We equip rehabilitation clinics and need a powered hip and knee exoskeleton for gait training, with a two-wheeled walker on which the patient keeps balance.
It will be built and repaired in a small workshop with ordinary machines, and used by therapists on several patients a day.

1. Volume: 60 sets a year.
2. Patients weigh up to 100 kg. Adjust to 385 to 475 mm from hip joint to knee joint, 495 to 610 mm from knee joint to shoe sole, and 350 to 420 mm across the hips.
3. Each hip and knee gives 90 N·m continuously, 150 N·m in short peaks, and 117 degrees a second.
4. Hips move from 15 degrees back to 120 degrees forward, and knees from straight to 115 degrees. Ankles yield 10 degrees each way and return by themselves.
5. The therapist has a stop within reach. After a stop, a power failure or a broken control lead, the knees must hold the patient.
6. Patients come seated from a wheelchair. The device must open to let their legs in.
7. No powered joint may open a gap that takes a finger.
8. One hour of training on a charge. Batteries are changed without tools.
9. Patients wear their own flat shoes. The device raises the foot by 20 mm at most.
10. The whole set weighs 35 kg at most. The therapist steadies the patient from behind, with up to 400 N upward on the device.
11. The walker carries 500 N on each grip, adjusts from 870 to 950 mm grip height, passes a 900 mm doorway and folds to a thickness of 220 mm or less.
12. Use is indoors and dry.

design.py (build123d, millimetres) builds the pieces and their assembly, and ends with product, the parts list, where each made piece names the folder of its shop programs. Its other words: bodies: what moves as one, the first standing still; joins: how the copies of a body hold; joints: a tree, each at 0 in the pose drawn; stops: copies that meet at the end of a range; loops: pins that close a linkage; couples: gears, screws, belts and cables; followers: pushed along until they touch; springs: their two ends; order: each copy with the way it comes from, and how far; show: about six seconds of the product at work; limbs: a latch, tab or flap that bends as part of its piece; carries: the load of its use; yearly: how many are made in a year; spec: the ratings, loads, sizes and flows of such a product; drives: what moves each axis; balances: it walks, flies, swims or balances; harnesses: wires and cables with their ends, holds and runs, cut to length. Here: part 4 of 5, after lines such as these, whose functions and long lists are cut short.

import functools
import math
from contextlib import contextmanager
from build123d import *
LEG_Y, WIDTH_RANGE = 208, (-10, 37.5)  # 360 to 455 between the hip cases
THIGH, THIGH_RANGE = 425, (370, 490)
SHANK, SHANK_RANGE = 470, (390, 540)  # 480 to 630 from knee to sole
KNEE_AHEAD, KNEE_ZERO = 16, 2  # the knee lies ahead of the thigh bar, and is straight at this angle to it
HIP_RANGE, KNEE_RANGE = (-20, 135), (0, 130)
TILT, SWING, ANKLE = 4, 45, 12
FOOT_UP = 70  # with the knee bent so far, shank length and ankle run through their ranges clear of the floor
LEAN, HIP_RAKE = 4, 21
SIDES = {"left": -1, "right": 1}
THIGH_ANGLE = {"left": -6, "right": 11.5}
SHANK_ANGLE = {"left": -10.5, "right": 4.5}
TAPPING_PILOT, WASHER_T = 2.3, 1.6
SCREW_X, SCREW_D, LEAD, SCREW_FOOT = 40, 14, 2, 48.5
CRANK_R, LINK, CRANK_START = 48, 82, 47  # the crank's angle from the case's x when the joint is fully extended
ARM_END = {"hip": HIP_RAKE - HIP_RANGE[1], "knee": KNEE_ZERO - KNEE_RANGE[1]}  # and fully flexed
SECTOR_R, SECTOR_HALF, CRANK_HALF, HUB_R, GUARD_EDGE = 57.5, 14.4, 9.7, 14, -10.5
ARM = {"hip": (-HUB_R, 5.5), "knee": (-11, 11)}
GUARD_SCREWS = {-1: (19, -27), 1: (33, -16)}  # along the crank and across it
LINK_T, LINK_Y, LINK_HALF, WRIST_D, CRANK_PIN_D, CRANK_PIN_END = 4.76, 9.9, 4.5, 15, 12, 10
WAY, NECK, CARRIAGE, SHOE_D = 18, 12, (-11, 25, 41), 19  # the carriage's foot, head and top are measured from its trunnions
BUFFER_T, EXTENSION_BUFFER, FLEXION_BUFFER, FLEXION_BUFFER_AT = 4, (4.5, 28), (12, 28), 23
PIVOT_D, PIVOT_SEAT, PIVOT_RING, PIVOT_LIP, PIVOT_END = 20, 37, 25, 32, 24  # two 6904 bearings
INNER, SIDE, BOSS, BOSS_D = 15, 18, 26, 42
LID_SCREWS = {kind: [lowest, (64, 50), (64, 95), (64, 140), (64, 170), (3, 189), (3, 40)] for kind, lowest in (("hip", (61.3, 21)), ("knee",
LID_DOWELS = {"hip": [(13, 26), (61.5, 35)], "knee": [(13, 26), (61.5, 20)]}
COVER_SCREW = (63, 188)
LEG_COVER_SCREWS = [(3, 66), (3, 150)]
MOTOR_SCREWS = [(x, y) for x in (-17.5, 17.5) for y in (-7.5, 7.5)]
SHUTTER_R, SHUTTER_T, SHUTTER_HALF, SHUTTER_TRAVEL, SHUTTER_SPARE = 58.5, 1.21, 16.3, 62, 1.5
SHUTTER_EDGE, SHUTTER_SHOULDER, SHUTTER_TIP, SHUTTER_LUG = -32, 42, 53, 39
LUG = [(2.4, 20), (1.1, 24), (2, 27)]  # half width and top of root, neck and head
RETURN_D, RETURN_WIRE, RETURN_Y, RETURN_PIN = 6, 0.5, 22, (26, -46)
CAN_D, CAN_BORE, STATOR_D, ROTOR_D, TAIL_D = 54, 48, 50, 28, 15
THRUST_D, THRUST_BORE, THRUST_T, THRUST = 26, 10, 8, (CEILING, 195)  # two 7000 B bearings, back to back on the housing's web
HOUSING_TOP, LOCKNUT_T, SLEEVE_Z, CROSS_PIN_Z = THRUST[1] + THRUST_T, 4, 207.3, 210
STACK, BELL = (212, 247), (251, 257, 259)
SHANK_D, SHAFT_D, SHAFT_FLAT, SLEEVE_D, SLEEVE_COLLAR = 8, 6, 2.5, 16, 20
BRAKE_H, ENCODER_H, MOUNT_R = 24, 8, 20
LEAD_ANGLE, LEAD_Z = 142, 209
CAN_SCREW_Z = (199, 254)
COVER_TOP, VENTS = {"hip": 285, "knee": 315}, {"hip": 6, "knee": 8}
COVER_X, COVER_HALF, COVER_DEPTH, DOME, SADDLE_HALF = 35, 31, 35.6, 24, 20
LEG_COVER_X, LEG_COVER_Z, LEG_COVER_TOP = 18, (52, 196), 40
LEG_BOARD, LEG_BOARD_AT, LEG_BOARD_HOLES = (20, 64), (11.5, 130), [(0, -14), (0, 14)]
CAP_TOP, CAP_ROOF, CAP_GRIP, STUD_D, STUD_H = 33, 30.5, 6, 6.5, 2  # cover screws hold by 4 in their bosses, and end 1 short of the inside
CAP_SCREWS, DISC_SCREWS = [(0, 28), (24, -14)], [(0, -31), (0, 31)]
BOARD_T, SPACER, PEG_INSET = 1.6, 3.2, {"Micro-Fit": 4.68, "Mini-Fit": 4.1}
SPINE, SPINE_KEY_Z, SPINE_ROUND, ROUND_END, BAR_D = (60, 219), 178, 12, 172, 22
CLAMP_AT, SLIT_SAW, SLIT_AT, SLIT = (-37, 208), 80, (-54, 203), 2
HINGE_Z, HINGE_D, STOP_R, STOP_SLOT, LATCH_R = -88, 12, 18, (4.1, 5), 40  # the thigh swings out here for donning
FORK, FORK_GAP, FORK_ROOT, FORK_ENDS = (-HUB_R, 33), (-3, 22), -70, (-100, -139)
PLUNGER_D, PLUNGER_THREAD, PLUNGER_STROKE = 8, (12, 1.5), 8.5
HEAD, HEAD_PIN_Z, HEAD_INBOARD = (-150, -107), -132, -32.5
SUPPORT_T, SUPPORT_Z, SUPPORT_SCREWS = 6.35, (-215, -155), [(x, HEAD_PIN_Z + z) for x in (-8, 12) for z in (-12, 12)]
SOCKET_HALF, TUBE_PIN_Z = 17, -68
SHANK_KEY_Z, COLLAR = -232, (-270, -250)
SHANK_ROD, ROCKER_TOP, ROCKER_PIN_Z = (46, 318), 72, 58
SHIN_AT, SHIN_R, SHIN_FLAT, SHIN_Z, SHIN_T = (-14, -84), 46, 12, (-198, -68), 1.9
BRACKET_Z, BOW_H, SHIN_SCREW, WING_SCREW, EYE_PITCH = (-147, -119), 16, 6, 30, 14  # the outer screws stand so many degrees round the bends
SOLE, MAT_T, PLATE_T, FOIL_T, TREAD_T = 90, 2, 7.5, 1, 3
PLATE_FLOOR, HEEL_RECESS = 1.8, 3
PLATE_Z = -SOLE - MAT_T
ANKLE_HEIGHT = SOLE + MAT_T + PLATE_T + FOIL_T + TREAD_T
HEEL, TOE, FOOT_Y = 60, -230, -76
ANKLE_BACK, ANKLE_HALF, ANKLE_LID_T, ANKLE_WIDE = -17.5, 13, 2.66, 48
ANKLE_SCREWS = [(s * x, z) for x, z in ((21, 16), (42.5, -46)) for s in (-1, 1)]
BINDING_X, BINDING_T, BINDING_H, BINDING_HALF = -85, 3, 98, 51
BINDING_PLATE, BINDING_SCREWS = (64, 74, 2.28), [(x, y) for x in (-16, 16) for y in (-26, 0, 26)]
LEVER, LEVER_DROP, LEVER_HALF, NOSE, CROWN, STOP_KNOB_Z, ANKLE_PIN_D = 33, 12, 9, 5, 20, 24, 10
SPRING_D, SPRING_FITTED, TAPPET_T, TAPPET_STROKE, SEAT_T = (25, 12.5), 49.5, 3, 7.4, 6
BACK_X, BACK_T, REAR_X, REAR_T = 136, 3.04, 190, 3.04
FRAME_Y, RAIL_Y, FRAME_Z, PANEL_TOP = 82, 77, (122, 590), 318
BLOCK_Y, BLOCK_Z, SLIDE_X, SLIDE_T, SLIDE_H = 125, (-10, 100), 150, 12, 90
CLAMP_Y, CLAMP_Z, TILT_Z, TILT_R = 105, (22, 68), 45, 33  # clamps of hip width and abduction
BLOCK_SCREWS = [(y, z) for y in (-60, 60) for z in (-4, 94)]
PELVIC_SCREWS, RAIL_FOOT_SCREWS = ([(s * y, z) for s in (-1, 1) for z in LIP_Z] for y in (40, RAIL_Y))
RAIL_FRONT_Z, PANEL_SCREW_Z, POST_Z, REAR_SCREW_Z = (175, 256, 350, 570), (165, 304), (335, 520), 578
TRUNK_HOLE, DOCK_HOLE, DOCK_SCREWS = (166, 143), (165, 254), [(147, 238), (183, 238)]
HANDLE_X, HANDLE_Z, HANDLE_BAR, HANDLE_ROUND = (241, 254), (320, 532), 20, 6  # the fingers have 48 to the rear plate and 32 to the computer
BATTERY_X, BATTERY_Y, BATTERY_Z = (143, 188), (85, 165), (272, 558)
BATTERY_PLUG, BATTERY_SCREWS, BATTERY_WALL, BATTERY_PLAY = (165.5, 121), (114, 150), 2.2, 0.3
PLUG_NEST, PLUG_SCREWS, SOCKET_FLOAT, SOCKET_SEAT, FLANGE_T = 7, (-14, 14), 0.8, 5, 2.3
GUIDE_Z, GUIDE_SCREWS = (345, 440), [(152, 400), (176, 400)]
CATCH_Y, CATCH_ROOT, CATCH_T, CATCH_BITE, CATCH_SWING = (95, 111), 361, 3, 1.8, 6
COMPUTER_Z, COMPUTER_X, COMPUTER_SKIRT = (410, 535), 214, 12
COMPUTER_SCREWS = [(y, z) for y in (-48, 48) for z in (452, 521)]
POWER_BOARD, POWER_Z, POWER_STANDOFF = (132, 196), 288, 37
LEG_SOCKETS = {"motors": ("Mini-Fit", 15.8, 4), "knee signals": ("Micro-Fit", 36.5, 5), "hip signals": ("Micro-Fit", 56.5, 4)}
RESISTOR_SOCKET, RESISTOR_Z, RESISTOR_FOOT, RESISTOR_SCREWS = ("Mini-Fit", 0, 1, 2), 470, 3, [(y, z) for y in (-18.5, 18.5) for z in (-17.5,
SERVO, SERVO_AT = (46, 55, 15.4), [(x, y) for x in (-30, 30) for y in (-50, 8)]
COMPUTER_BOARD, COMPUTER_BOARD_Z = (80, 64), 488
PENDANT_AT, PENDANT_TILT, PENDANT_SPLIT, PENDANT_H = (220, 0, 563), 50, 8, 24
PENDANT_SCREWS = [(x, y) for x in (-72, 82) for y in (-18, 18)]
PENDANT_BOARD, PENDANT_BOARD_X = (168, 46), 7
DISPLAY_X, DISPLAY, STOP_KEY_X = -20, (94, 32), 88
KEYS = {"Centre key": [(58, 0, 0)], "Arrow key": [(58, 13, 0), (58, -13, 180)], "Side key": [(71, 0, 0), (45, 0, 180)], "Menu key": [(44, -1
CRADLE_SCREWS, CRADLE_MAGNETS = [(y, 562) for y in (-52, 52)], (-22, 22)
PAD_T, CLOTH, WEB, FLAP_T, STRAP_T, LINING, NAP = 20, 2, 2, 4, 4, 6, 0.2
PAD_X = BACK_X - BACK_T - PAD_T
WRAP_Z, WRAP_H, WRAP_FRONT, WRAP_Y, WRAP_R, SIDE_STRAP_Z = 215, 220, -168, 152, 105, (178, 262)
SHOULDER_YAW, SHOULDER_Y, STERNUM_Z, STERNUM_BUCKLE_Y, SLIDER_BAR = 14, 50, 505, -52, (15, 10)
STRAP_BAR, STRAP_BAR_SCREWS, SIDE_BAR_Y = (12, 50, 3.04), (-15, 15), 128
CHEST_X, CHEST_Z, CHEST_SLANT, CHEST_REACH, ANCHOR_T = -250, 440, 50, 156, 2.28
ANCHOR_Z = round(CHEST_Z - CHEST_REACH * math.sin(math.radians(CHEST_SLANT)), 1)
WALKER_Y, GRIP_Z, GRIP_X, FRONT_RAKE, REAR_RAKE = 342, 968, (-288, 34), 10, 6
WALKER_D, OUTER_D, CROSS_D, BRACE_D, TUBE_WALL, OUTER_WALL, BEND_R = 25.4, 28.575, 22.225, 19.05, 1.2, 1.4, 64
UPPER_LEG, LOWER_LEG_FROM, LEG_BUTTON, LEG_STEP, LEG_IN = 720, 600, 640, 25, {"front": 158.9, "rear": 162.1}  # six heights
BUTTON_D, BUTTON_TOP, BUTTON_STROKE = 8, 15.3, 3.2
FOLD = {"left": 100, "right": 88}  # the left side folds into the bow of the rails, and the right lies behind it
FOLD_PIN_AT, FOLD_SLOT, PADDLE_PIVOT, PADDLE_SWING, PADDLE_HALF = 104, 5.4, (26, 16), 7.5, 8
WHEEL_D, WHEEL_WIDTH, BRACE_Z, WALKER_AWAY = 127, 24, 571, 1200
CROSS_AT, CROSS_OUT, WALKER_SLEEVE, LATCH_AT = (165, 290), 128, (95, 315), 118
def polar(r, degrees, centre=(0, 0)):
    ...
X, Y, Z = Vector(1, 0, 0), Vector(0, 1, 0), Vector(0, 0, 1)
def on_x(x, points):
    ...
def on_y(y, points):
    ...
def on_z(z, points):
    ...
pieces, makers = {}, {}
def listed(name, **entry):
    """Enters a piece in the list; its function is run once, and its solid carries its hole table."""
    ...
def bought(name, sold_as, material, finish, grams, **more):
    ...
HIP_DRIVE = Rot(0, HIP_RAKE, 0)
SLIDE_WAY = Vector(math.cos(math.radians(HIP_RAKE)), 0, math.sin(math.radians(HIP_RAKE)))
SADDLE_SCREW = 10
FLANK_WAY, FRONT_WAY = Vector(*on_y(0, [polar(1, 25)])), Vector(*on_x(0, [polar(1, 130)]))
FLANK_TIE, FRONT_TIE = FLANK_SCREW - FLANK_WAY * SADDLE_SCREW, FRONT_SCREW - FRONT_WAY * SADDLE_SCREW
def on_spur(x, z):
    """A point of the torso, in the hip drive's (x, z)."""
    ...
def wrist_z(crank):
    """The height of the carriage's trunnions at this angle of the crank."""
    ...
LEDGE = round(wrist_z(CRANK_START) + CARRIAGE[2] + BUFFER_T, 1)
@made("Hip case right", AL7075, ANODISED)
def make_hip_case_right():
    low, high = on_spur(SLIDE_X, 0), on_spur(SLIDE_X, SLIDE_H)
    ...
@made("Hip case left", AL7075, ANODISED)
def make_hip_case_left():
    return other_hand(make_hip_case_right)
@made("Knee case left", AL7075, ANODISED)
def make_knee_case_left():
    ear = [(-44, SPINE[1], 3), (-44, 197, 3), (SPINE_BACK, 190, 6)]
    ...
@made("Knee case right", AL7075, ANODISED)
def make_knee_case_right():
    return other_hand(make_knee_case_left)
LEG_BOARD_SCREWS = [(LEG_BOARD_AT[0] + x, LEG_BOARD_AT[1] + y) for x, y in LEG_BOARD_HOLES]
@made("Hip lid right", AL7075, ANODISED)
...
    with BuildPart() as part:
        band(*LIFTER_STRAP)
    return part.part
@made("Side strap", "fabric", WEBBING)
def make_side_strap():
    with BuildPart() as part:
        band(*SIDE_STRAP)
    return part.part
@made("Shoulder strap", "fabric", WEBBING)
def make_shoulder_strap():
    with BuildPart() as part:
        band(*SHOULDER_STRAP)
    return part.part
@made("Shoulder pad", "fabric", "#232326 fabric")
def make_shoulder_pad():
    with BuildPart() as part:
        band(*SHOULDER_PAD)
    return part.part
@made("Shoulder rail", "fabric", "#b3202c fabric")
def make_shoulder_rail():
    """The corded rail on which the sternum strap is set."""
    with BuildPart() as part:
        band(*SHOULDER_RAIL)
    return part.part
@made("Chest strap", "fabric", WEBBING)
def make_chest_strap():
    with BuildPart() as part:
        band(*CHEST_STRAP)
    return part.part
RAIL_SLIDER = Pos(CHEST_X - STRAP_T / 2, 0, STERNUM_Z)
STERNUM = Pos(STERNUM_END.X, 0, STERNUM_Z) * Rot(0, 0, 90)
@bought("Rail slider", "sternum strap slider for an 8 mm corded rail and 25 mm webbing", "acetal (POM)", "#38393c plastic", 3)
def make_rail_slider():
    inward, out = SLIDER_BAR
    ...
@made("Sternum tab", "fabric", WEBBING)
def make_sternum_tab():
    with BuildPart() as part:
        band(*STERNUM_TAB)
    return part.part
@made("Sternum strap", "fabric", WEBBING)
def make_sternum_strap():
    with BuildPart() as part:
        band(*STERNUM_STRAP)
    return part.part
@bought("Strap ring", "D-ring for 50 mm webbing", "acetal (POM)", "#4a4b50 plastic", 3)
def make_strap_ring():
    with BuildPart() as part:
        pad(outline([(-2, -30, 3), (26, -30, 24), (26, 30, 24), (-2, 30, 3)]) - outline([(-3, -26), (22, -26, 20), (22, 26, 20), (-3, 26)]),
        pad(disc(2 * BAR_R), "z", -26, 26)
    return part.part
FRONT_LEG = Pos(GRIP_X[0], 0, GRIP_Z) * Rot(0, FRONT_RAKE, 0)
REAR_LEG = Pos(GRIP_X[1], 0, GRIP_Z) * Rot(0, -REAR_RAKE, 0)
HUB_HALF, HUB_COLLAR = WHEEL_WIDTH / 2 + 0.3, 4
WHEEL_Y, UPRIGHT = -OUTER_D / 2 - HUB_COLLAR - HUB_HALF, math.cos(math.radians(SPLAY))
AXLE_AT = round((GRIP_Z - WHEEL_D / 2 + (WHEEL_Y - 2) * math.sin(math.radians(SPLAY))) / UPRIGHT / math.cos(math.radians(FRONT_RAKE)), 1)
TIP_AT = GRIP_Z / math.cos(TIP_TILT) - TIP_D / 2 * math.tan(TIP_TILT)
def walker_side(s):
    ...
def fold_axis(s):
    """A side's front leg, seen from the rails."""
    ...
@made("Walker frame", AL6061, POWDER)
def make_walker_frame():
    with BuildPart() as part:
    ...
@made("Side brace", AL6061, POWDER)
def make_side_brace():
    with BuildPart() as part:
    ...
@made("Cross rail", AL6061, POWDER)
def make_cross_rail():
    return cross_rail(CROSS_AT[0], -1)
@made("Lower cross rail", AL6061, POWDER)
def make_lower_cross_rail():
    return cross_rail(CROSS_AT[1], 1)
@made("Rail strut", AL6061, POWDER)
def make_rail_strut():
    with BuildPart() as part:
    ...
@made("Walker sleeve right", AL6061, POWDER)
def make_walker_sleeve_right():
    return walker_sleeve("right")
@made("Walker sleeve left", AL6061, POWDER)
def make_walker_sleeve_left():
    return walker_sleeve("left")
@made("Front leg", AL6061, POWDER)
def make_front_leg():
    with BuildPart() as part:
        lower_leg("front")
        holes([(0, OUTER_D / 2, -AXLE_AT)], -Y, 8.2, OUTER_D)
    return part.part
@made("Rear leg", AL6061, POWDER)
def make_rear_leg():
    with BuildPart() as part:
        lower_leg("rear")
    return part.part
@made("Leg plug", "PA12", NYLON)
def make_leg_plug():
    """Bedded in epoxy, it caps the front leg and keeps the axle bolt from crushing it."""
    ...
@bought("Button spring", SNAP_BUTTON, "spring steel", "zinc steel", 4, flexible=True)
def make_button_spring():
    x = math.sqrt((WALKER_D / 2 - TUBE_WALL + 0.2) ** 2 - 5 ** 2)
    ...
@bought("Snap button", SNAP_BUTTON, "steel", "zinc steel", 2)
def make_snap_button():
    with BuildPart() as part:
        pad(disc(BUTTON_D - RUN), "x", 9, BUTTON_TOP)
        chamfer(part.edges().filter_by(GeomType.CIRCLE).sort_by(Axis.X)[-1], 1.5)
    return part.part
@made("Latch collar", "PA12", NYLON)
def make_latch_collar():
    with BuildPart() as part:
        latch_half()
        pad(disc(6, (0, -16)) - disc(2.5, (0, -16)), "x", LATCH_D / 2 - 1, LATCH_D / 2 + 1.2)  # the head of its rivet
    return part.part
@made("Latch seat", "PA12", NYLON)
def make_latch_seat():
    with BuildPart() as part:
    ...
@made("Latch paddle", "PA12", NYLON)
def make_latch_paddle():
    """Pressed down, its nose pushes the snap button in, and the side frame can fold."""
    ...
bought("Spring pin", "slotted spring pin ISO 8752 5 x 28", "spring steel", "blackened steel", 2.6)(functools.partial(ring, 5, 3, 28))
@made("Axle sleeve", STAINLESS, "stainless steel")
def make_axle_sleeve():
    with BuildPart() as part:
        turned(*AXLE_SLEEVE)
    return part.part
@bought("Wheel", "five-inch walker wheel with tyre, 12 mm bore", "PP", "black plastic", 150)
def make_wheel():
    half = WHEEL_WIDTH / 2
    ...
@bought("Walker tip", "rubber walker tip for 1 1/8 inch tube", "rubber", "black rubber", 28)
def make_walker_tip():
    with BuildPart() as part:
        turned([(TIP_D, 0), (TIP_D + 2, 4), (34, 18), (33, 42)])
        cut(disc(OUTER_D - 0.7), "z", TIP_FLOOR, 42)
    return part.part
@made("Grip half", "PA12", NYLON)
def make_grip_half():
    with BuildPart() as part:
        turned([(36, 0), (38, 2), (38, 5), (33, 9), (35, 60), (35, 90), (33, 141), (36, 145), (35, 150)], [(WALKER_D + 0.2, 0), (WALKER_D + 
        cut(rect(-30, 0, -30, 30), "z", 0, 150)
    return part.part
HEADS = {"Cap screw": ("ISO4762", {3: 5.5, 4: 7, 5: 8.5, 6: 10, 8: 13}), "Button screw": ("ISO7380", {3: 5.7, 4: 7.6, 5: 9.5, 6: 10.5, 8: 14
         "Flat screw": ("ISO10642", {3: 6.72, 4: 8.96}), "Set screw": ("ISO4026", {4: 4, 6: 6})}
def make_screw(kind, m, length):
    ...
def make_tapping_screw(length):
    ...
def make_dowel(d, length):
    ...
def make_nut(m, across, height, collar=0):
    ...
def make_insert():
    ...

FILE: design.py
def standard(name, sold_as, function, *sizes):
    if name not in pieces:
        listed(name, bought=sold_as, **({"finish": "blackened steel"} if "screw" in name else {}))(functools.partial(function, *sizes))
    return name


def screw(kind, m, length):
    kind = f"{kind.title()} screw"
    return standard(f"{kind} M{m}x{length}", f"{HEADS[kind][0]} M{m}x{length}", make_screw, kind, m, length)


def tapping(length):
    return standard(f"Tapping screw {length:.0f}", f"TAPPING 2.9x{length}", make_tapping_screw, length)


def dowel(d, length):
    return standard(f"Dowel {d}x{length}", f"ISO2338 {d}x{length}", make_dowel, d, length)


standard("Insert M3", "INSERT M3x6", make_insert)
standard("Axle nut", "ISO7040 M8", make_nut, 8, 13, 6.8, 9.2)
standard("Washer M8", "ISO7089 M8", ring, 16, 8.4, WASHER_T)
bought("Encoder magnet", "NdFeB disc magnet 6 x 3, diametrically magnetised", "magnet NdFeB", "steel", 0.6)(functools.partial(ring, 6, 0, 3))
standard("Cradle magnet", "MAGNET 12x3", ring, 12, 0, 3)


# Putting it together. Screws into metal, ball nuts and locknuts get thread locker; screws that are set have a nylon patch.
places, bodies, joins, steps = {}, {"torso": []}, [], [[]]
joints, stops, loops, couples, followers, springs, limbs, drives = [], [], [], [], [], [], [], []


class Mount:
    """A frame on a body. With hand -1, points and ways are mirrored in y."""

    def __init__(self, body, frame, hand=1):
        self.body, self.frame, self.hand = body, frame, hand

    def local(self, v):
        v = Vector(v)
        return Vector(v.X, v.Y * self.hand, v.Z)

    def point(self, *p):
        return [round(v, 3) for v in (self.frame * Pos(self.local(p))).position]

    def way(self, v):
        return [round(c, 6) for c in ((self.frame * Pos(self.local(v))).position - self.frame.position).normalized()]

    def on(self, point, out, heading=None):
        return Plane(self.local(point), x_dir=self.local(heading) if heading else None, z_dir=self.local(out)).location

    def either_way_up(self, z, drawn=0):
        """A piece of one thickness serves the other hand turned over."""
        return Pos(0, 0, z) * Rot(90 - 90 * self.hand, 0, 0) * Pos(0, 0, -drawn)

    def copy(self, piece, place=Location()):
        places.setdefault(piece, []).append(self.frame * place)
        bodies.setdefault(self.body, []).append(f"{piece}-{len(places[piece])}")
        return bodies[self.body][-1]

    def step(self, names, way=None, travel=60, **more):
        steps[-1].append({"put": list(names), **({"from": self.way(way), "travel": travel} if way else {}), **more})

    def put(self, piece, place=Location(), way=None, travel=60, join=(), **more):
        """Fits one copy, or a list of them. join: how, then the copies that it is joined to."""
        names = [self.copy(piece, p) for p in (place if isinstance(place, list) else [place])]
        self.step(names, way, travel, **more)
        joins.extend([name, other, join[0]] for name in names for other in join[1:])
        return names if isinstance(place, list) else names[0]

    def fasten(self, piece, points, out, travel=45, join=()):
        return self.put(piece, [self.on(p, out) for p in points], out, travel, join)

    def saddle(self, piece, at, out, heading):
        """Screws a tie's saddle down."""
        name, (foot, m, length) = self.put(piece, self.on(at, out, heading), out, 15), SADDLE_FEET[piece]
        self.fasten(screw("button", m, length), [Vector(at) + heading * SADDLE_SCREW + out * foot], out)
        return name

    def strap_bar(self, at, out, heading, length):
        place = self.on(at, out, heading)
        self.put("Strap bar", place, out, 15)
        self.put(screw("flat", 3, length), [place * Pos(0, y, STRAP_BAR[2]) for y in STRAP_BAR_SCREWS], out, 20)

    def unit(self, piece, moving, part, place, way, travel, seat=(), shaft=(), turn=0, **more):
        """Fits the fixed and the moving part of a bought unit."""
        pair = [self.copy(piece, place), moving.copy(part, place * Rot(0, 0, turn))]
        self.step(pair, way, travel, **more)
        joins.extend([name, join[1], join[0]] for name, join in zip(pair, (seat, shaft)) if join)
        return pair

    @contextmanager
    def group(self, name, way, travel):
        steps.append([])
        yield
        inside = steps.pop()
        steps[-1].append({"group": name, "steps": inside})
        self.step(["@" + name], way, travel)

    def joint(self, name, kind, moves, at, axis, span=None, between=None, **more):
        span = span and [round(v, 2) for v in span]
        joints.append({"name": name, "type": kind, "on": self.body, "moves": moves.body, "at": self.point(*at), "axis": self.way(axis), **({"range": span} if span else {}), **more})
        stops.extend({"joint": name, "at": end, "between": between} for end in (span if between else ()))


def hook_shutter(side, case, shutter, turn, got):
    """Hooks the spring to the shutter's lug, which stands through the lid. It pulls with 1 to 5 N."""
    lug, pin = (Vector(p) for p in on_y(RETURN_Y, [polar(SHUTTER_R, SHUTTER_LUG - turn), RETURN_PIN]))
    way, eye, name = (lug - pin).normalized(), RETURN_D / 2 - RETURN_WIRE, f"Shutter spring {side}"
    start, end = pin + way * (eye - 1), lug - way * (eye - math.hypot(LUG[1][0], SHUTTER_T / 2))
    bought(name, RETURN_SPRING, "stainless spring steel 301", "stainless steel", 1.1, flexible=True)(functools.partial(return_spring, (end - start).length))
    case.fasten("Spring anchor", [pin], Y, 15, ("press", got["lid"]))
    coil = case.put(name, case.on(start, way, Y.cross(way)), Y, 15)
    springs.append({"copy": coil, "from": [case.body, case.point(*pin)], "to": [shutter.body, case.point(*lug)]})
    case.joint(shutter.body, "hinge", shutter, (0, 0, 0), Y * case.hand, (-SHUTTER_SPARE - turn, SHUTTER_TRAVEL - turn), [got["shutter"], got["lid"]])
    followers.append({"joint": shutter.body, "between": [got["shutter"], got["guard"]], "toward": 1})

def fit_drive(side, kind, case, output, sector_place, flexion, span):
    """Builds a hip or knee drive without its covers, and returns the copies that other pieces and the wiring meet."""
    name, h, title = f"{side} {kind}", case.hand, kind.title()
    crank = CRANK_START + span[0] - flexion
    (pin_x, pin_z), nut_z = polar(CRANK_R, crank), wrist_z(crank)
    slide, rotor, shaft = Mount(f"{name} carriage", case.frame, h), Mount(f"{name} rotor", case.frame, h), Mount(output.body, case.frame, h)
    rods = Mount(f"{name} links", case.frame * Pos(pin_x, 0, pin_z) * Rot(0, math.degrees(math.asin((SCREW_X - pin_x) / LINK)), 0), h)
    drum = Mount(output.body, output.frame * sector_place)
    axis = lambda z=0, turn=0: Pos(SCREW_X, 0, z) * Rot(0, 0, turn)
    round_screw = lambda points, z: [(SCREW_X + x, y, z) for x, y in points]
    got = {"case": case.put(f"{title} case {side}")}
    flexed = case.put("Flexion buffer", Rot(0, -ARM_END[kind], 0) * Pos(ARM[kind][0] - BUFFER_T / 2, 0, -FLEXION_BUFFER_AT) * Rot(0, 90, 0), Y, 40, ("glue", got["case"]))
    extended = case.put("Extension buffer", [Pos(SCREW_X + s * (WAY - EXTENSION_BUFFER[0] / 2), 0, LEDGE - BUFFER_T / 2) for s in (-1, 1)], Y, 40, ("glue", got["case"]))
    with case.group(f"{name} linkage", Y, 60):
        got["sector"] = drum.put(f"{title} sector")
        pivot = shaft.put("Pivot shaft", case.on((0, 0, 0), Y), Y, 50, ("press", got["sector"]))
        for s in (-1, 1):
            case.unit("Pivot bearing outer", shaft, "Pivot bearing inner", case.on((0, s * INNER, 0), Y * s), Y * s, 20, (), ("press", pivot))
        shaft.put("Encoder magnet", case.on((0, PIVOT_END - 3, 0), Y), Y, 10, ("glue", pivot))
        shaft.put("Crank bush", case.on((pin_x, -7.5, pin_z), Y), Y, 30, ("press", got["sector"]))
        got["guard"] = drum.put(f"{title} guard", way=X, travel=70)
        for s, at in GUARD_SCREWS.items():
            drum.fasten(screw("flat", 3, 10), on_y(s * SECTOR_HALF, on_crank(kind, [at])), Y * s, 20)
        pin = rods.put("Crank pin", rods.on((0, 0, 0), Y), Y, 40)
        for s in (-1, 1):
            with rods.group(f"{name} link {(s + 3) // 2}", Y * s, 15):
                link = rods.put("Link", Pos(0, s * h * (LINK_Y + LINK_T / 2), 0), join=("press", pin))
                rods.put("Wrist bush", rods.on((0, s * (LINK_Y + 0.3), LINK), Y * s), Y * s, 10, ("press", link))
            if s < 0:
                carriage = slide.put("Carriage", axis(nut_z), Y, 40)
            if s < 0 and kind == "hip":
                shutter = Mount(f"{name} shutter", case.frame * Rot(0, flexion - span[0], 0), h)
                got["shutter"] = shutter.put(f"Hip shutter {side}", way=Y, travel=40)
        for s in (-1, 1):
            slide.fasten("Shoe", [(SCREW_X + s * NECK, 0, nut_z)], X * s, 10, ("press", carriage))
    spindle, nut = rotor.copy(f"{title} ball screw", axis(0, h * LEAD_ANGLE)), slide.copy(f"{title} ball nut", axis(nut_z + CARRIAGE[2]))
    case.step([spindle, nut], Z, 180)
    case.fasten(dowel(4, 10), on_y(SIDE - 10, LID_DOWELS[kind]), Y, 20, ("press", got["case"]))
    got["lid"] = case.put(f"Hip lid {side}" if kind == "hip" else "Drive lid A" if h > 0 else "Drive lid B", way=Y, travel=30)
    case.fasten(screw("flat", 3, 8), on_y(SIDE, LID_SCREWS[kind] + LEG_COVER_SCREWS), Y)
    if kind == "hip":
        hook_shutter(side, case, shutter, flexion - span[0], got)

    case.unit("Thrust bearing outer", rotor, "Thrust bearing inner", axis(THRUST[0]), Z, 120)
    case.put("Bearing housing", axis(), Z, 110)
    case.fasten(screw("cap", 4, 16), round_screw(MOTOR_SCREWS, HOUSING_TOP - 4), Z, 30)
    case.unit("Thrust bearing outer", rotor, "Thrust bearing inner", axis(THRUST[1]), Z, 105)
    rotor.put("Locknut", axis(HOUSING_TOP), Z, 100)
    with case.group(f"{name} rotor", Z, 100):
        sleeve = rotor.put("Rotor sleeve", axis(0, h * LEAD_ANGLE))
        magnets = rotor.put("Rotor", axis(STACK[0]), Z, 45, ("glue", sleeve))
    rotor.fasten("Rotor pin", round_screw([polar(-SLEEVE_COLLAR / 2, LEAD_ANGLE)], CROSS_PIN_Z), (*polar(1, LEAD_ANGLE), 0), 22, ("press", sleeve, spindle))
    with case.group(f"{name} can", Z, 110):
        got["can"] = case.put("Motor can", axis())
        got["stator"] = case.put("Stator", axis(), Z, 60, ("glue", got["can"]))
    case.unit("Tail bearing outer", rotor, "Tail bearing inner", axis(BELL[0]), Z, 50, (), ("press", spindle))
    case.put("End bell", axis(), Z, 50)
    for s in (-1, 1):
        case.fasten(screw("button", 3, 8), [(SCREW_X, s * CAN_D / 2, z) for z in CAN_SCREW_Z], Y * s)
    clocked = 45 - 45 * h
    if kind == "knee":
        got["brake"] = case.unit("Brake", rotor, "Brake hub", axis(BELL[2], clocked), Z, 45, (), ("glue", spindle), h * LEAD_ANGLE - clocked)[0]
        case.fasten(screw("cap", 3, 25), round_screw(BRAKE_SCREWS, BELL[2] + BRAKE_H - 4), Z)
    got["encoder"] = case.unit("Motor encoder", rotor, "Encoder hub", axis(ENCODER_Z[kind], clocked), Z, 25, (), ("glue", spindle))[0]
    case.fasten(screw("button", 3, 8), round_screw(ENCODER_SCREWS, ENCODER_Z[kind] + 3), Z)
    got["angle"] = case.put("Joint encoder", case.on((0, BOSS, 0), Y), Y, 15, ("glue", got["lid"]))

    case.joint(name, "hinge", output, (0, 0, 0), Y * h, [v - flexion for v in span])
    case.joint(f"{name} nut", "slide", slide, (SCREW_X, 0, nut_z), Z, [wrist_z(CRANK_START + span[0] - v) - nut_z for v in span[::-1]])
    shaft.joint(f"{name} crank pin", "hinge", rods, (pin_x, 0, pin_z), Y * h)
    loops.append({"between": [rods.body, slide.body], "at": case.point(SCREW_X, 0, nut_z), "axis": case.way(Y)})
    stops.append({"joint": name, "at": round(span[0] - flexion, 2), "between": [carriage, extended[0]]})
    stops.append({"joint": name, "at": round(span[1] - flexion, 2), "between": [got["sector"], flexed]})
    case.joint(f"{name} screw", "hinge", rotor, (SCREW_X, 0, THRUST[0]), Z)
    couples.append({"follows": f"{name} screw", "drive": f"{name} nut", "ratio": -360 / LEAD, "between": [spindle, nut], "unit": True})
    # At the shortest lever, 1.3 N m x 82 x 0.85 = 90 N m; at the longest, 3000 rpm / 151 = 119 degrees a second.
    # The servo drive limits the peak to 150 N m: 3.1 kN on the screw in mid range, and 5.7 kN at the very end.
    drives.append({"joint": name, "by": [got["stator"], magnets], "rated": 90, "peak": 150, "speed": 117, "brake": kind == "knee"})
    return got


def fit_covers(side, kind, case):
    plain = Mount(case.body, case.frame)
    for letter, s in (("A", 1), ("B", -1)):
        plain.put(f"{kind.title()} cover {letter}", way=Y * s, travel=35)
        plain.fasten(screw("button", 3, 10), on_y(s * SADDLE_HALF, [COVER_SCREW]), Y * s, 25)
    plain.fasten(tapping(13), [(COVER_X, 4, COVER_TOP[kind] - 13)], Y, 40)
    case.put(f"{kind.title()} cap {side}", way=Y, travel=25)
    case.fasten(screw("button", 3, 8), on_y(SIDE + CAP_GRIP, CAP_SCREWS), Y, 25)


def fit_foot(side, shank, foot, dorsiflexion):
    """Foot, ankle and shank rod. shank stands at the ankle's axis."""
    got = {"housing": foot.put(f"Ankle housing {side}")}
    foot.fasten("Ankle pin", [(0, ANKLE_BACK + ANKLE_PIN_LENGTH, 0)], -Y, 40, ("press", got["housing"]))
    with foot.group(f"{side} rocker", Y, 40):
        got["rocker"] = shank.put("Ankle rocker")
        shank.put("Ankle bush", shank.on((0, -10, 0), Y), Y, 30, ("press", got["rocker"]))
        got["rod"] = shank.put("Shank rod", way=Z, travel=40, join=("glue", got["rocker"]))
        shank.fasten(dowel(5, 24), [(0, -12, ROCKER_PIN_Z)], Y, 35, ("press", got["rocker"]))
    for end, s in (("Front", -1), ("Rear", 1)):
        lean = math.radians(max(0, -s * dorsiflexion))
        lift = round(LEVER * math.sin(lean) + (CROWN - NOSE) * (1 - math.cos(lean)), 2)
        name, plunger = f"{end} ankle spring {side}", Mount(f"{side} {end.lower()} tappet", foot.frame, foot.hand)
        face, seat, way = on_spring(s, NOSE + lift), on_spring(s, SPRING_SEAT), on_spring(s, 1) - on_spring(s, 0)
        bought(name, DIE_SPRING, "spring steel", "#d9b21c paint", 85)(functools.partial(ring, *SPRING_D, SPRING_FITTED - lift))
        with foot.group(name.lower(), Y, 30):
            coil = plunger.put(name, foot.on(seat, -way))
            tappet = plunger.put("Ankle tappet", foot.on(face, way), -way, 55)
        keeper = plunger.fasten(screw("button", 5, 20), [on_spring(s, SPRING_SEAT + SEAT_T + lift)], way, 50, ("glue", tappet))[0]  # set with threadlocker
        springs.append({"copy": coil, "from": [foot.body, foot.point(*seat)], "to": [plunger.body, foot.point(*(face + way * TAPPET_T))]})
        foot.joint(plunger.body, "slide", plunger, face, way, (-lift, TAPPET_STROKE - lift))
        stops.extend({"joint": plunger.body, "at": at, "between": [piece, got["housing"]]} for at, piece in zip(joints[-1]["range"], (keeper, tappet)))
        followers.append({"joint": plunger.body, "between": [tappet, got["rocker"]], "toward": -1})
    foot.put("Ankle lid", Pos(0, foot.hand * (ANKLE_HALF + ANKLE_LID_T / 2), 0), Y, 20)
    foot.fasten(screw("button", 4, 10), on_y(ANKLE_HALF + ANKLE_LID_T, ANKLE_SCREWS), Y)
    got["tie"] = foot.saddle("Small tie saddle", FOOT_TIE, Y, Z)
    foot.fasten("Stop knob", [(-stop_face(STOP_KNOB_Z + 3) - 16.2, 0, STOP_KNOB_Z)], -X, 25)
    under = PLATE_Z - PLATE_T
    plate = foot.put(f"Foot plate {side}", Pos(0, 0, under + PLATE_T / 2), -Z, 20)
    foot.fasten(screw("button", 6, 16), on_z(under, FOOT_HOLES), -Z)
    got["sensor"] = foot.put("Sole sensor", foot.either_way_up(under - FOIL_T / 2), -Z, 20, ("glue", plate))
    got["tread"] = foot.put("Tread", foot.either_way_up(under - FOIL_T - TREAD_T / 2), -Z, 20, ("glue", got["sensor"]))
    foot.put("Foot mat", foot.either_way_up(PLATE_Z + MAT_T / 2), Z, 20, ("glue", plate))
    foot.put("Heel stop", Pos(0, foot.hand * FOOT_Y, PLATE_Z - HEEL_RECESS) * Rot(90, 0, 0), Z, 30)
    foot.fasten(screw("button", 4, 8), on_z(PLATE_Z - HEEL_RECESS + HEEL_T, HEEL_HOLES), Z)
    instep = Pos(BINDING_X, foot.hand * FOOT_Y, PLATE_Z) * Rot(0, 0, 90 - 90 * foot.hand) * Plane.YZ.location
    binding = foot.put("Foot binding", instep, Z, 30)
    foot.put("Binding plate", foot.on((BINDING_X, FOOT_Y, PLATE_Z + BINDING_T), Z, X), -X, 90)
    foot.fasten(screw("flat", 3, 10), on_z(PLATE_Z + BINDING_T + BINDING_PLATE[2], BINDING_HOLES), Z, 20)
    strap = foot.put("Foot strap", instep, Z, 90, ("sew", binding))
    foot.put("Ratchet buckle", foot.on((BINDING_X, FOOT_Y, PLATE_Z + RATCHET_Z), Z, Y), Z, 20, ("sew", strap))
    foot.put("Ladder strap", instep, join=("sew", binding), in_place="threaded")
    shank.joint(f"{side} ankle", "hinge", foot, (0, 0, 0), Y * foot.hand, (-ANKLE - dorsiflexion, ANKLE - dorsiflexion), [got["rocker"], got["housing"]], after={f"{side} knee": FOOT_UP})
    return got


def leg_frames(side):
    """Thigh, knee, shank and ankle, from the hip's axis."""
    thigh = Rot(0, THIGH_ANGLE[side], 0)
    knee = thigh * Pos(-KNEE_AHEAD, 0, -THIGH)
    shank = knee * Rot(0, SHANK_ANGLE[side] - THIGH_ANGLE[side], 0)
    return thigh, knee, shank, shank * Pos(0, 0, -SHANK)


HIP_Z = ANKLE_HEIGHT - leg_frames("left")[3].position.Z
RIGHT_ANKLE_Z = HIP_Z + leg_frames("right")[3].position.Z
FOOT_PITCH = {"left": 0, "right": math.degrees(math.asin(RIGHT_ANKLE_Z / math.hypot(HEEL, ANKLE_HEIGHT)) - math.atan2(ANKLE_HEIGHT, HEEL))}
TORSO = Pos(0, 0, HIP_Z) * Rot(0, -LEAN, 0)
torso = Mount("torso", TORSO)


def fit_leg(side):
    s = SIDES[side]
    at_thigh, at_knee, at_shank, at_ankle = (Pos(0, s * LEG_Y, HIP_Z) * frame for frame in leg_frames(side))
    mount = lambda body, frame, hand=s: Mount(f"{side} {body}", frame, hand)
    pelvis, slide, hip = Mount("torso", TORSO, s), mount("width slide", TORSO), mount("hip drive", TORSO * Pos(0, s * LEG_Y, 0) * HIP_DRIVE)
    link, latch, thigh, knee = mount("hip link", at_thigh), mount("latch", at_thigh), mount("thigh", at_thigh), mount("knee drive", at_knee * Rot(0, 0, 180), -s)
    shank, rod = mount("shank", at_shank), mount("lower shank", at_ankle)
    dorsiflexion = FOOT_PITCH[side] - SHANK_ANGLE[side]
    foot = mount("foot", at_ankle * Rot(0, dorsiflexion, 0))

    bar = slide.put("Width slide", Pos(SLIDE_X, s * LEG_Y, 0) * slide.either_way_up(TILT_Z), Y, 120)
    clamps = on_x(LIP_X, [(CLAMP_Y, z) for z in CLAMP_Z])
    pelvis.fasten("Washer M8", clamps, X)
    held = pelvis.fasten(screw("cap", 8, 25), [Vector(p) + X * WASHER_T for p in clamps], X)
    pelvis.joint(f"{side} hip width", "slide", slide, (SLIDE_X, CLAMP_Y, TILT_Z), Y, WIDTH_RANGE, [bar, held[0]], holds_by=[bar, "Pelvic block-1"])
    with pelvis.group(f"{side} hip drive", -X, 60):
        upper = fit_drive(side, "hip", hip, link, Location(), THIGH_ANGLE[side] + LEAN, HIP_RANGE)
        hip.fasten(dowel(10, 24), on_y(0, [on_spur(SLIDE_X - 12, TILT_Z)]), SLIDE_WAY, 30, ("press", upper["case"]))
        upper["front tie"] = hip.saddle("Tie saddle", FRONT_TIE, -X, FRONT_WAY)
        upper["flank tie"] = hip.saddle("Tie post", FLANK_TIE, -Y, FLANK_WAY)
    tilted = mount("hip drive", TORSO)
    clamps = on_x(LIP_X, [(LEG_Y, TILT_Z + r) for r in (-TILT_R, TILT_R)])
    tilted.fasten("Washer M8", clamps, X)
    held = tilted.fasten(screw("cap", 8, 25), [Vector(p) + X * WASHER_T for p in clamps], X)
    slide.joint(f"{side} hip tilt", "hinge", hip, (SLIDE_X, LEG_Y, TILT_Z), X * s, (-TILT, TILT), [bar, held[0]], holds_by=[upper["case"], bar])

    with thigh.group(f"{side} thigh", -Z, 80):
        head = thigh.put(f"Thigh head {side}")
        for x, way in zip(TONGUE, (-X, X)):
            thigh.put("Hinge bush", thigh.on((x, 0, HINGE_Z), -way), way, 25, ("press", head))
        bar = thigh.put("Thigh bar", way=-Z, travel=50, join=("glue", head))
        thigh.fasten(dowel(5, 28), [(0, -14, HEAD_PIN_Z)], Y, 40, ("press", head))
        post = thigh.saddle("Tie post", *on_y(SECTOR_HALF, [HEAD_TIE]), Y, Z)
    link.fasten("Hinge pin", [(FORK[0], 0, HINGE_Z)], X, 50, ("press", upper["sector"]))
    pin = link.fasten(dowel(4, 16), on_x(FORK[1] - 15.5, SWING_STOPS[1:]), X, 20, ("press", upper["sector"]))[0]
    plunger = link.unit("Plunger body", latch, "Plunger pin", link.on((FORK[1], 0, HINGE_Z - LATCH_R), X), X, 30)
    link.joint(f"{side} latch", "slide", latch, (FORK[1], 0, HINGE_Z - LATCH_R), X, (0, PLUNGER_STROKE), holds_by=plunger)
    link.joint(f"{side} swing-out", "hinge", thigh, (0, 0, HINGE_Z), X * s, (0, SWING), [head, pin], after={f"{side} latch": PLUNGER_STROKE}, holds_by=[plunger[1], head])

    with thigh.group(f"{side} knee drive", -Z, 260):
        lower = fit_drive(side, "knee", knee, shank, Rot(0, 0, 180), THIGH_ANGLE[side] + KNEE_ZERO - SHANK_ANGLE[side], KNEE_RANGE)
        knee.fasten("Board spacer", on_y(SIDE, LEG_BOARD_SCREWS), Y, 15)
        lower["board"] = knee.put("Leg board", Plane(*on_y(-s * (SIDE + SPACER), [LEG_BOARD_AT]), x_dir=X * s, z_dir=-Y * s).location, Y, 20)
        knee.fasten(screw("button", 3, 8), on_y(SIDE + SPACER + BOARD_T, LEG_BOARD_SCREWS), Y)
        lower["tie"] = knee.saddle("Small tie saddle", (LEG_COVER_X, SIDE, MOUTH_Z), Y, Z)
    pin = knee.fasten(dowel(5, 32), [(-KNEE_AHEAD, 0.25 - SIDE, SPINE_KEY_Z)], Y, 40, ("press", lower["case"]))[0]
    knee.fasten(screw("cap", 6, 30), on_y(INNER, [CLAMP_AT]), Y)
    thigh.joint(f"{side} thigh length", "slide", knee, (0, 0, SPINE_KEY_Z - THIGH), -Z, [v - THIGH for v in THIGH_RANGE], [bar, pin], holds_by=[lower["case"], bar])

    with shank.group(f"{side} shank", -Z, 55):
        tube_ = shank.put("Shank tube")
        shank.put("Shin key", way=-X, travel=10)
        shank.put("Shin bracket", shank.either_way_up(SHIN_MID, SHIN_MID), Z, 100, ("clamp", tube_))
        shank.put("Shank collar", shank.either_way_up(sum(COLLAR) / 2, sum(COLLAR) / 2), -Z, 30, ("clamp", tube_))
        with shank.group(f"{side} foot", -Z, 150):
            ankle = fit_foot(side, rod, foot, dorsiflexion)
        pin = shank.fasten(dowel(5, 24), [(0, -12, SHANK_KEY_Z)], Y, 35, ("press", tube_))[0]
        shank.fasten(screw("cap", 5, 20), [(EYE_SCREW, EYE_HALF, sum(COLLAR) / 2)], Y)
        shank.fasten(screw("cap", 6, 25), [(EYE_SCREW, EYE_HALF, z) for z in BRACKET_SCREWS], Y)
        shell = shank.put("Shin shell", shank.either_way_up(SHIN_MID, SHIN_MID), X, 100)
        shank.fasten(screw("button", 4, 8), [(SHIN_FRONT + SHIN_T / 2, SHIN_AT[1] + y, SHIN_MID) for y in (-SHIN_SCREW, SHIN_SCREW)], X)
        for at, out in wing_screws(SHIN_R - SHIN_T / 2 - 0.15):
            shank.fasten(screw("button", 4, 8), at, -out)
    joins.append([tube_, lower["sector"], "glue"])
    shank.fasten(dowel(6, 32), [(-16, 0, TUBE_PIN_Z)], X, 40, ("press", lower["sector"]))
    shank.joint(f"{side} shank length", "slide", rod, (0, 0, SHANK_KEY_Z), -Z, [v - SHANK for v in SHANK_RANGE], [ankle["rod"], pin], holds_by=[tube_, ankle["rod"]], after={f"{side} knee": FOOT_UP})
    return dict(pelvis=pelvis, hip=hip, thigh=thigh, knee=knee, shank=shank, rod=rod, foot=foot, upper=upper, lower=lower, ankle=ankle, post=post, shell=shell, tube=tube_)


def dress_leg(side, leg):
    thigh, knee, shank = leg["thigh"], leg["knee"], leg["shank"]
    fit_covers(side, "hip", leg["hip"])
    leg["hip"].put("Hip disc", leg["hip"].on((0, -SIDE, 0), -Y, X), -Y, 15)
    leg["hip"].fasten(screw("button", 3, 8), on_y(-SIDE - CAP_GRIP, DISC_SCREWS), -Y, 25)
    fit_covers(side, "knee", knee)
    knee.put(f"Leg cover {side}", way=Y, travel=35)
    knee.fasten(screw("button", 3, 8), on_y(SIDE + CAP_GRIP, LEG_EARS), Y)
    support = thigh.put(f"Thigh support {side}", way=-Y, travel=20)
    thigh.fasten(screw("button", 5, 16), on_y(HEAD_INBOARD - SUPPORT_T, SUPPORT_SCREWS), -Y, 20)
    thigh.put(f"Thigh pad {side}", way=(1, -1, 0), travel=20, join=("glue", support))
    thigh.put("Thigh strap", thigh.either_way_up(sum(SUPPORT_Z) / 2, sum(SUPPORT_Z) / 2), join=("glue", support), in_place="wound")
    shank.put("Shin pad", shank.either_way_up(SHIN_MID, SHIN_MID), X, 80, ("glue", leg["shell"]))
    shank.put("Shin strap", [shank.either_way_up(SHIN_MID + z) for z in (-34, 34)], join=("glue", leg["shell"]), in_place="wound")


POWER_X = BACK_X + POWER_STANDOFF
pendant, saddles, side_tabs = Mount("torso", TORSO * PENDANT), {}, {}


def fit_frame():
    torso.put("Pelvic block")
    torso.put("Back plate", way=-X, travel=20)
    torso.fasten(screw("button", 5, 12), on_x(BACK_X - BACK_T, BLOCK_SCREWS), -X)
    for side in SIDES:
        torso.put(f"Side rail {side}", way=X, travel=30)
    torso.fasten(screw("cap", 5, 40), on_x(REAR_X, RAIL_FOOT_SCREWS), X, 50)
    torso.fasten(screw("button", 5, 12), on_x(BACK_X - BACK_T, RAIL_FRONT), -X)
    for side, s in SIDES.items():
        flank = Mount("torso", TORSO, s)
        flank.put("Trunk grommet", flank.on(on_y(FRAME_Y, [TRUNK_HOLE])[0], Y), Y, 20, ("press", f"Side rail {side}-1"))
        flank.put("Lead grommet", flank.on(on_y(FRAME_Y, [DOCK_HOLE])[0], Y), Y, 20, ("press", f"Side rail {side}-1"))
        side_tabs[s] = flank.put("Side tab", [flank.either_way_up(z) for z in SIDE_STRAP_Z], in_place="wound")
        for z in SIDE_STRAP_Z:
            flank.strap_bar((BACK_X + WEB, SIDE_BAR_Y, z), X, Y, 8)
        flank.put("Strap anchor", Pos(BACK_X + ANCHOR_T / 2, 0, ANCHOR_Z) * Rot(0, 0, 90 - 90 * s), X, 15)
        flank.fasten(screw("button", 3, 6), [(BACK_X + ANCHOR_T, SIDE_BAR_Y, ANCHOR_Z + z) for z in STRAP_BAR_SCREWS], X, 20)
        flank.put(f"Battery dock {side}", way=Y, travel=30)
        flank.fasten(screw("button", 4, 12), on_y(FRAME_Y + 4, DOCK_SCREWS), Y)
        flank.put("Dock socket", flank.on((*BATTERY_PLUG, BATTERY_Z[0]), Z, X * s), Z, 50)
        flank.fasten(tapping(9.5), on_z(BATTERY_Z[0] - SOCKET_SEAT + FLANGE_T, PLUG_HOLES), Z)
    for y, z in both(LEAD_TIES):
        saddles[y, z] = torso.saddle("Small tie saddle", (BACK_X, y, z), X, -Z)
    torso.put("Braking resistor", Pos(BACK_X, 0, RESISTOR_Z), X, 30)
    torso.fasten(screw("button", 3, 6), on_x(BACK_X + RESISTOR_FOOT, RESISTOR_POSTS), X)
    torso.fasten("Standoff", on_x(BACK_X, POWER_POSTS), X, 70)
    with torso.group("power board", X, 40):
        level = Pos(POWER_X, 0, POWER_Z) * Plane.YZ.location
        board = torso.put("Power board", level)
        torso.put("Servo drive", [level * Pos(x, y, BOARD_T) for x, y in SERVO_AT], X, 20, ("solder", board))
    torso.fasten(screw("button", 3, 6), on_x(POWER_X + BOARD_T, POWER_POSTS), X)


def close_frame():
    with torso.group("top cap", Z, 30):
        cap = torso.put("Top cap")
        torso.fasten("Insert M3", on_z(FRAME_Z[1] + TOP_H, STRAP_SCREWS), Z, 15, ("press", cap))
        torso.put("Main switch", Pos(*SWITCH_AT, FRAME_Z[1] + TOP_H), Z, 35)
        torso.put("Switch nut", Pos(*SWITCH_AT, FRAME_Z[1] + TOP_H - 5.5), -Z, 35)
    torso.fasten(screw("button", 4, 12), [(TOP_SCREW_X, y, FRAME_Z[1] + TOP_EAR) for y in (-RAIL_Y, RAIL_Y)], Z)
    torso.put("Ribbed panel", way=X, travel=30)
    torso.fasten(screw("button", 4, 10), on_x(REAR_X + PANEL_T, PANEL_SCREWS), X)
    torso.fasten(screw("button", 3, 8), on_x(REAR_X + PANEL_T, SINK_SCREWS), X)
    torso.put("Rear plate", way=X, travel=30)
    torso.fasten(screw("button", 4, 10), on_x(OUTSIDE_X, both([(RAIL_Y, REAR_SCREW_Z)])), X)
    torso.fasten("Board spacer", on_x(OUTSIDE_X, COMPUTER_POSTS), X, 15)
    torso.put("Computer board", Pos(OUTSIDE_X + SPACER, 0, COMPUTER_BOARD_Z) * Plane.YZ.location, X, 20)
    torso.fasten(screw("button", 3, 8), on_x(OUTSIDE_X + SPACER + BOARD_T, COMPUTER_POSTS), X)
    saddles["cord"] = torso.saddle("Small tie saddle", (OUTSIDE_X, CORD_TIE_Y, CORD_Z), X, Y)
    cradle = torso.put("Cradle", way=X, travel=30)
    torso.fasten(screw("button", 3, 6), on_x(OUTSIDE_X + 3, CRADLE_SCREWS), X)
    below = pendant.put("Cradle magnet", [Pos(x, 0, -3) for x in CRADLE_MAGNETS], Z, 15, ("glue", cradle))
    with pendant.group("hand controller", Z, 40):
        face = pendant.put("Controller face")
        pendant.fasten("Cord boot", on_x(-112, [CORD_AT]), -X, 20, ("press", face))
        with pendant.group("controller board", -Z, 40):
            board = pendant.put("Controller board", Pos(PENDANT_BOARD_X, 0, PENDANT_SPLIT))
            pendant.put("Display", Pos(DISPLAY_X, 0, PENDANT_SPLIT + BOARD_T), Z, 20, ("solder", board))
            for name, spots in KEYS.items():
                kind = switch_of(name)
                _, body, top, travel = SWITCHES[kind]
                for k, (x, y, turn) in enumerate(spots, 1):
                    button = Mount(f"{name.lower()} {k}", pendant.frame)
                    switch = [pendant.copy(f"{kind} switch", Pos(x, y, SWITCH_Z)), button.copy(f"{kind} plunger", Pos(x, y, SWITCH_Z + body / 2))]
                    pendant.step(switch, Z, 20)
                    joins.append([switch[0], board, "solder"])
                    button.put(name, Pos(x, y, SWITCH_Z + top) * Rot(0, 0, turn), Z, 20, ("glue", switch[1]))
                    pendant.joint(button.body, "slide", button, (x, y, SWITCH_Z + top), -Z, (0, travel), holds_by=switch)
        back = pendant.put("Controller back", way=-Z, travel=20)
        pendant.fasten(tapping(13), on_z(3.5, PENDANT_SCREWS), -Z)
        above = pendant.put("Cradle magnet", [Pos(x, 0, 0) for x in CRADLE_MAGNETS], -Z, 15, ("glue", back))
    joins.extend([a, b, "magnet"] for a, b in zip(above, below))
    torso.put("Computer cover", way=(1, 0, 0), travel=30)
    torso.fasten(screw("button", 3, 20), on_x(COMPUTER_X - 4, COMPUTER_SCREWS), X, 30)
    torso.fasten("Handle post", on_x(OUTSIDE_X, POSTS), X, 30)
    torso.put("Handle frame", way=X, travel=50)
    torso.fasten(screw("cap", 5, 70), on_x(HANDLE_X[1] - 6, POSTS), X, 85)


def dress_torso():
    torso.put("Pelvic cover", way=X, travel=60)
    torso.fasten(screw("cap", 4, 10), on_x(LIP_X + 3, PELVIC_SCREWS), X, 70)
    for side, s in SIDES.items():
        flank, pack, lift = Mount("torso", TORSO, s), Mount(f"{side} battery", TORSO, s), GUIDE_Z[1] - BATTERY_Z[0] + 5
        guide, catch = flank.put(f"Battery guide {side}", way=Y, travel=30), f"{side} battery catch"
        flank.fasten(screw("flat", 4, 10), on_y(BATTERY_Y[0] - BATTERY_PLAY, GUIDE_SCREWS), Y)
        corners = zip((BATTERY_X[1] - 3, CATCH_X + 15), sorted(s * y for y in (CATCH_Y[0] - 0.5, CATCH_Y[1] + 1)), (CATCH_ROOT, GUIDE_Z[1]))
        limbs.append({"name": catch, "of": guide, "box": [list(p) for p in corners], "at": flank.point(CATCH_X + CATCH_T / 2, CATCH_Y[0], CATCH_ROOT), "axis": torso.way(Y), "range": [0, CATCH_SWING]})
        with pack.group(pack.body, Z, lift):
            case = pack.put(f"Battery case {side}")
            with pack.group(f"{side} cells", -Z, 300):
                lid, floor = pack.put("Battery lid", pack.either_way_up(BATTERY_Z[0] + 5)), pack.on((*BATTERY_PLUG, BATTERY_FLOOR), Z, X * s)
                pack.put("Pack plug", floor, Z, 25)
                pack.fasten(tapping(9.5), on_z(BATTERY_FLOOR + FLANGE_T, PLUG_HOLES), Z)
                pack.put("Cell pack", floor, Z, 25, ("glue", lid))
            pack.fasten(tapping(9.5), [(BATTERY_X[1], y, BATTERY_Z[0] + 5) for y in BATTERY_SCREWS], X)
        flank.joint(pack.body, "slide", pack, (*BATTERY_PLUG, BATTERY_Z[0]), Z, (0, lift), after={catch: CATCH_SWING}, comes_out=True, holds_by="hand")
        stops.append({"joint": pack.body, "at": 0, "between": [case, f"Battery dock {side}-1"]})
    with torso.group("back pad", -X, 30):
        foam = torso.put("Back pad", join=("glue", "Back plate-1"))
        binding = torso.put("Pad binding", Pos(PAD_X, 0, 0) * Plane.YZ.location, join=("glue", foam), in_place="wound")
        facing = torso.put("Pad facing", way=-X, travel=20, join=("sew", binding))
        for name, spots in (("Spine cushion", [(0, 0)]), ("Sacral cushion", [(y, 0) for y in (-78, 0, 78)]), ("Lumbar cushion", both([(88, 195)])), ("Seat flap", [(0, 0)])):
            torso.put(name, [Pos(FACE_X, y, z) for y, z in spots], -X, 20, ("sew" if name == "Seat flap" else "glue", facing))
        torso.put("Seat binding", Pos(FACE_X, 0, 0), -X, 20, ("sew", "Seat flap-1"))
        torso.put("Pad zip", [Pos(FACE_X, y, z) for y, z in ((0, 130), (35, 50))], -X, 20, ("sew", facing))
        torso.put("Seat loop", Pos(FACE_X + WEB, 0, 0), X, 20, ("sew", "Seat flap-1"))

def fit_harness():
    def lace(mount, piece, place, sewn, buckle):
        """Threads a strap round the bar at which it is set."""
        web = mount.put(piece, place, join=("sew", *sewn), in_place="threaded")
        joins.append([web, buckle, "tie"])
        return web

    def clip(mount, piece, place, web):
        """Slides a buckle or ring into a fold of its webbing, which is then sewn shut."""
        return mount.put(piece, place, join=("sew", web), along=web)

    sliders = []
    for s in SIDES.values():
        flank, over = Mount("torso", TORSO, s), Mount("torso", TORSO * shoulder(s), s)
        for tab, z in zip(side_tabs[s], SIDE_STRAP_Z):
            level = flank.either_way_up(z)
            _, plug = flank.unit("Side buckle", flank, "Side buckle plug", level * SIDE_BUCKLE, None, 0, ("sew", tab), along=tab)
            web = lace(flank, "Side strap", level, (), plug)
            clip(flank, "Strap ring", level * STRAP_RING, web)
        upright = Rot(90, 0, 0)
        strap = over.put("Shoulder strap", upright, Z, 30)
        over.strap_bar((STRAP_SCREW, 0, STRAP_Z + STRAP_T / 2), Z, X, 12)
        over.put("Shoulder pad", upright, (1, 0, -2), 20, ("glue", strap))
        rail = over.put("Shoulder rail", upright, -X, 20, ("sew", strap))
        sliders.append(over.put("Rail slider", RAIL_SLIDER * over.either_way_up(0), -Z, 60, ("clamp", rail)))
        for mount, name, plane, place in ((over, "Lifter strap", upright, LIFTER_BUCKLE), (torso, "Chest strap", chest_plane(s), CHEST_BUCKLE)):
            tab = Mount("torso", mount.frame * plane * place).put("Buckle tab", way=Y, travel=20, join=("sew", strap))
            lace(mount, name, plane, [strap] * (mount is over), clip(mount, "Buckle", plane * place, tab))
    tab = torso.put("Sternum tab", STERNUM, join=("sew", sliders[0]), along=sliders[0])
    lace(torso, "Sternum strap", STERNUM, sliders[1:], clip(torso, "Sternum buckle", STERNUM * Pos(STERNUM_BUCKLE_Y, 0), tab))
    flap = torso.put("Torso flap", Pos(0, 0, WRAP_Z), join=("sew", *(f"Side strap-{k + 1}" for k in range(4))), in_place="wound")
    torso.put("Flap binding", Pos(0, 0, WRAP_Z), join=("sew", flap), in_place="wound")


def snap_button(name, leg, frame, at, turn):
    """Pushes a button up the side frame's tube, until it springs out through its hole."""
    seat = Mount(leg.body, leg.frame * Pos(0, 0, -at) * Rot(0, 0, turn))
    button = Mount(name, seat.frame)
    pair = seat.unit("Button spring", button, "Snap button", Location(), None, 0, ("clamp", frame), path=[[round(v * k, 3) for v in seat.way(way)] for way, k in ((-X, 4.6), (-Z, UPPER_LEG - at + 10))])
    seat.joint(name, "slide", button, (BUTTON_TOP, 0, 0), -X, (0, BUTTON_STROKE), holds_by=pair)
    return pair[1]


def fit_walker_side(side, sleeve):
    s, body = SIDES[side], f"{side} walker side"
    upright, (fore, rear) = Mount(body, walker_side(s)), (Mount(body, walker_side(s) * leg, s) for leg in (FRONT_LEG, REAR_LEG))
    latch = Mount("walker", fore.frame * Pos(0, 0, -LATCH_AT))
    paddle = Mount(f"{side} paddle", latch.frame)
    frame = upright.put("Walker frame", Rot(90, 0, 0), Plane(FRONT_LEG).z_dir, UPPER_LEG)
    brace = upright.put("Side brace", Rot(90, 0, 0), -Z, 400, ("weld", frame))
    pin = fore.fasten("Spring pin", [(0, -14, -FOLD_PIN_AT)], Y, 35, ("press", frame))[0]
    for way in (Z, -Z):
        upright.put("Grip half", upright.on((GRIP_X[0] + 75, 0, GRIP_Z), X, way), way, 25, ("glue", frame))
    button = snap_button(f"{side} fold button", fore, frame, LATCH_AT, 0)
    latch.put("Latch collar", Rot(0, 0, 180), -X, 30, ("glue", sleeve))
    seat = latch.put("Latch seat", way=X, travel=30, join=("glue", sleeve))
    lever = paddle.put("Latch paddle", way=X, travel=30)
    latch.fasten("Spring pin", on_y(-14, [PADDLE_PIVOT]), Y, 35, ("press", seat))
    latch.joint(paddle.body, "hinge", paddle, on_y(0, [PADDLE_PIVOT])[0], Y, (0, PADDLE_SWING), [lever, seat])
    followers.append({"joint": paddle.body, "between": [lever, button], "toward": 1})
    latch.joint(f"{side} fold", "hinge", fore, (0, 0, 0), -Z * s, (0, FOLD[side]), [pin, sleeve], after={"walker": WALKER_AWAY, f"{side} fold button": BUTTON_STROKE}, holds_by=[button, sleeve])
    lower = {}
    for end, leg in (("front", fore), ("rear", rear)):
        name = f"{side} {end} leg"
        button, slide = snap_button(f"{name} button", leg, frame, LEG_BUTTON, 90 * s), Mount(name, leg.frame, s)
        lower[end] = slide, slide.put(f"{end.title()} leg", way=-Z, travel=140, aside={button: [0, -s * BUTTON_STROKE, 0]})
        leg.joint(name, "slide", slide, (0, 0, -LEG_BUTTON), -Z, (-LEG_IN[end], UPPER_LEG - LOWER_LEG_FROM + 5), after={"walker": WALKER_AWAY, f"{name} button": BUTTON_STROKE},
                  holds_by=[button, lower[end][1]], comes_out=True)
        stops.append({"joint": name, "at": -LEG_IN[end], "between": [lower[end][1], brace]})
    (fore, front_leg), (rear, rear_leg) = lower.values()
    rear.put("Walker tip", Pos(0, 0, -TIP_AT), -Z, 45, ("press", rear_leg))
    fore.put("Leg plug", way=-Z, travel=40, join=("glue", front_leg))
    wheel = Mount(f"{side} wheel", fore.frame, s)
    with fore.group(f"{side} wheel", -Y, 60):
        fore.fasten(screw("cap", 8, 70), [(0, WHEEL_Y - HUB_HALF - WASHER_T, -AXLE_AT)], -Y)
        fore.fasten("Washer M8", [(0, WHEEL_Y - HUB_HALF - WASHER_T, -AXLE_AT)], Y, 80)
        wheel.put("Wheel", fore.on((0, WHEEL_Y, -AXLE_AT), Y), Y, 80)
        fore.put("Axle sleeve", fore.on((0, WHEEL_Y, -AXLE_AT), Y), Y, 80)
    fore.fasten("Axle nut", [(0, OUTER_D / 2, -AXLE_AT)], Y, 25)
    fore.joint(f"{side} wheel", "hinge", wheel, (0, WHEEL_Y, -AXLE_AT), Y * s)


def fit_walker():
    walker, front = Mount("walker", Location()), Mount("walker", FRONT_LEG)
    with walker.group("walker", -X, WALKER_AWAY):
        strut = front.put("Rail strut", Pos(-CROSS_OUT, 0, -CROSS_AT[1]))
        rails = [front.put(name, Pos(0, 0, -at), way, 30, ("weld", strut)) for name, at, way in zip(("Cross rail", "Lower cross rail"), CROSS_AT, (Z, -Z))]  # TIG
        sleeves = [front.put(f"Walker sleeve {side}", fold_axis(s) * Rot(0, 0, -s * FOLD[side] / 2), X, 40, ("weld", *rails)) for side, s in SIDES.items()]
        for side, sleeve in zip(SIDES, sleeves):
            fit_walker_side(side, sleeve)
    Mount("torso", Location()).joint("walker", "slide", walker, (GRIP_X[0], 0, GRIP_Z), (-7, 0, 1), (0, WALKER_AWAY), loose=True)


fit_frame()
legs = {side: fit_leg(side) for side in SIDES}
close_frame()
for side, leg in legs.items():
    dress_leg(side, leg)
dress_torso()
fit_harness()
fit_walker()


def from_the_base(body="torso"):
    return [j for joint in joints if joint["on"] == body for j in (joint, *from_the_base(joint["moves"]))]


# Wiring
PHASE_NETS = {"left": "LH_W GND GND LK_U LH_V LH_U LK_W LK_V", "right": "RK_W GND GND RH_U RK_V RK_U RH_W RH_V"}  # one plug for both motors of a leg
LEG_NETS = "BRK_P A +5V ANGLE TOE BRK_N B GND HEEL GND"
MOTOR_NETS = "+5V A BRK_P GND B BRK_N"
SENSOR_NETS = "+5V GND ANGLE +5V TOE_IN HEEL_IN"
HIP_NETS = "+5V GND A B +5V GND ANGLE GND"
LINK_NETS = "+5V GND CANH CANL ENABLE BRAKE"
CORD_NETS = "+3V3 GND SDA SCL KEYS STOP"
RESISTOR_NETS = "ENABLE ARMED DUMP DUMP_P"
PHASE_AMPS = 8
INLET_Y, HEADER_Y = 45, 15
COLOURS = {"U": "brown", "V": "black", "W": "grey", "BRK_P": "orange", "BRK_N": "violet", "+5V": "red", "+3V3": "red", "GND": "black", "A": "green", "B": "yellow", "ANGLE": "white",
           "TOE": "blue", "HEEL": "pink", "TOE_IN": "blue", "HEEL_IN": "pink", "CANH": "yellow", "CANL": "green", "ENABLE": "orange", "BRAKE": "violet", "SDA": "blue", "SCL": "yellow", "KEYS": "white", "STOP": "orange"}


def of_joint(joint, nets):
    """The power board's names for one joint's nets."""
    return " ".join(f"{joint}_{n}" if n in "U V W A B ANGLE TOE HEEL BRK_N".split() else n for n in nets.split())


def wires(nets, start, pin, end, joint="", size="AWG18 silicone"):
    """One wire a net, to the other end's pins from 1. pin: the first of the first end, or the nets of all its pins."""
    rows = []
    for k, net in enumerate(nets.split()):
        name = of_joint(joint, net) if joint else net
        first = pin.split().index(name) + 1 if isinstance(pin, str) else pin + k
        rows.append([f"{name}>{net}" if end == "leg" and name != net else name, f"{start}.{first}", f"{end}.{k + 1}", f"{size} {COLOURS[net]}".strip(), PHASE_AMPS if net in ("U", "V", "W") else 0.15])
    return rows


def screened(kind, nets, start, pin, end, joint):
    """A cable from the power board, where its screen lies on the plug's spare GND pin."""
    cores = [[net, a.split(".")[1], b.split(".")[1], *rest] for net, a, b, *rest in wires(nets, start, pin, end, joint, "")]
    return {"kind": f"{kind} screened robot cable", "from": start, "to": end, "cores": cores}


def socket_of(side, name):
    """The power board's reference for one of a leg's sockets."""
    return f"J{10 * (1 + list(SIDES).index(side)) + list(LEG_SOCKETS).index(name)}"


def lead(mount, copy, at, out):
    return {"on": copy, "by": "lead", "at": mount.point(*at), "out": mount.way(out)}
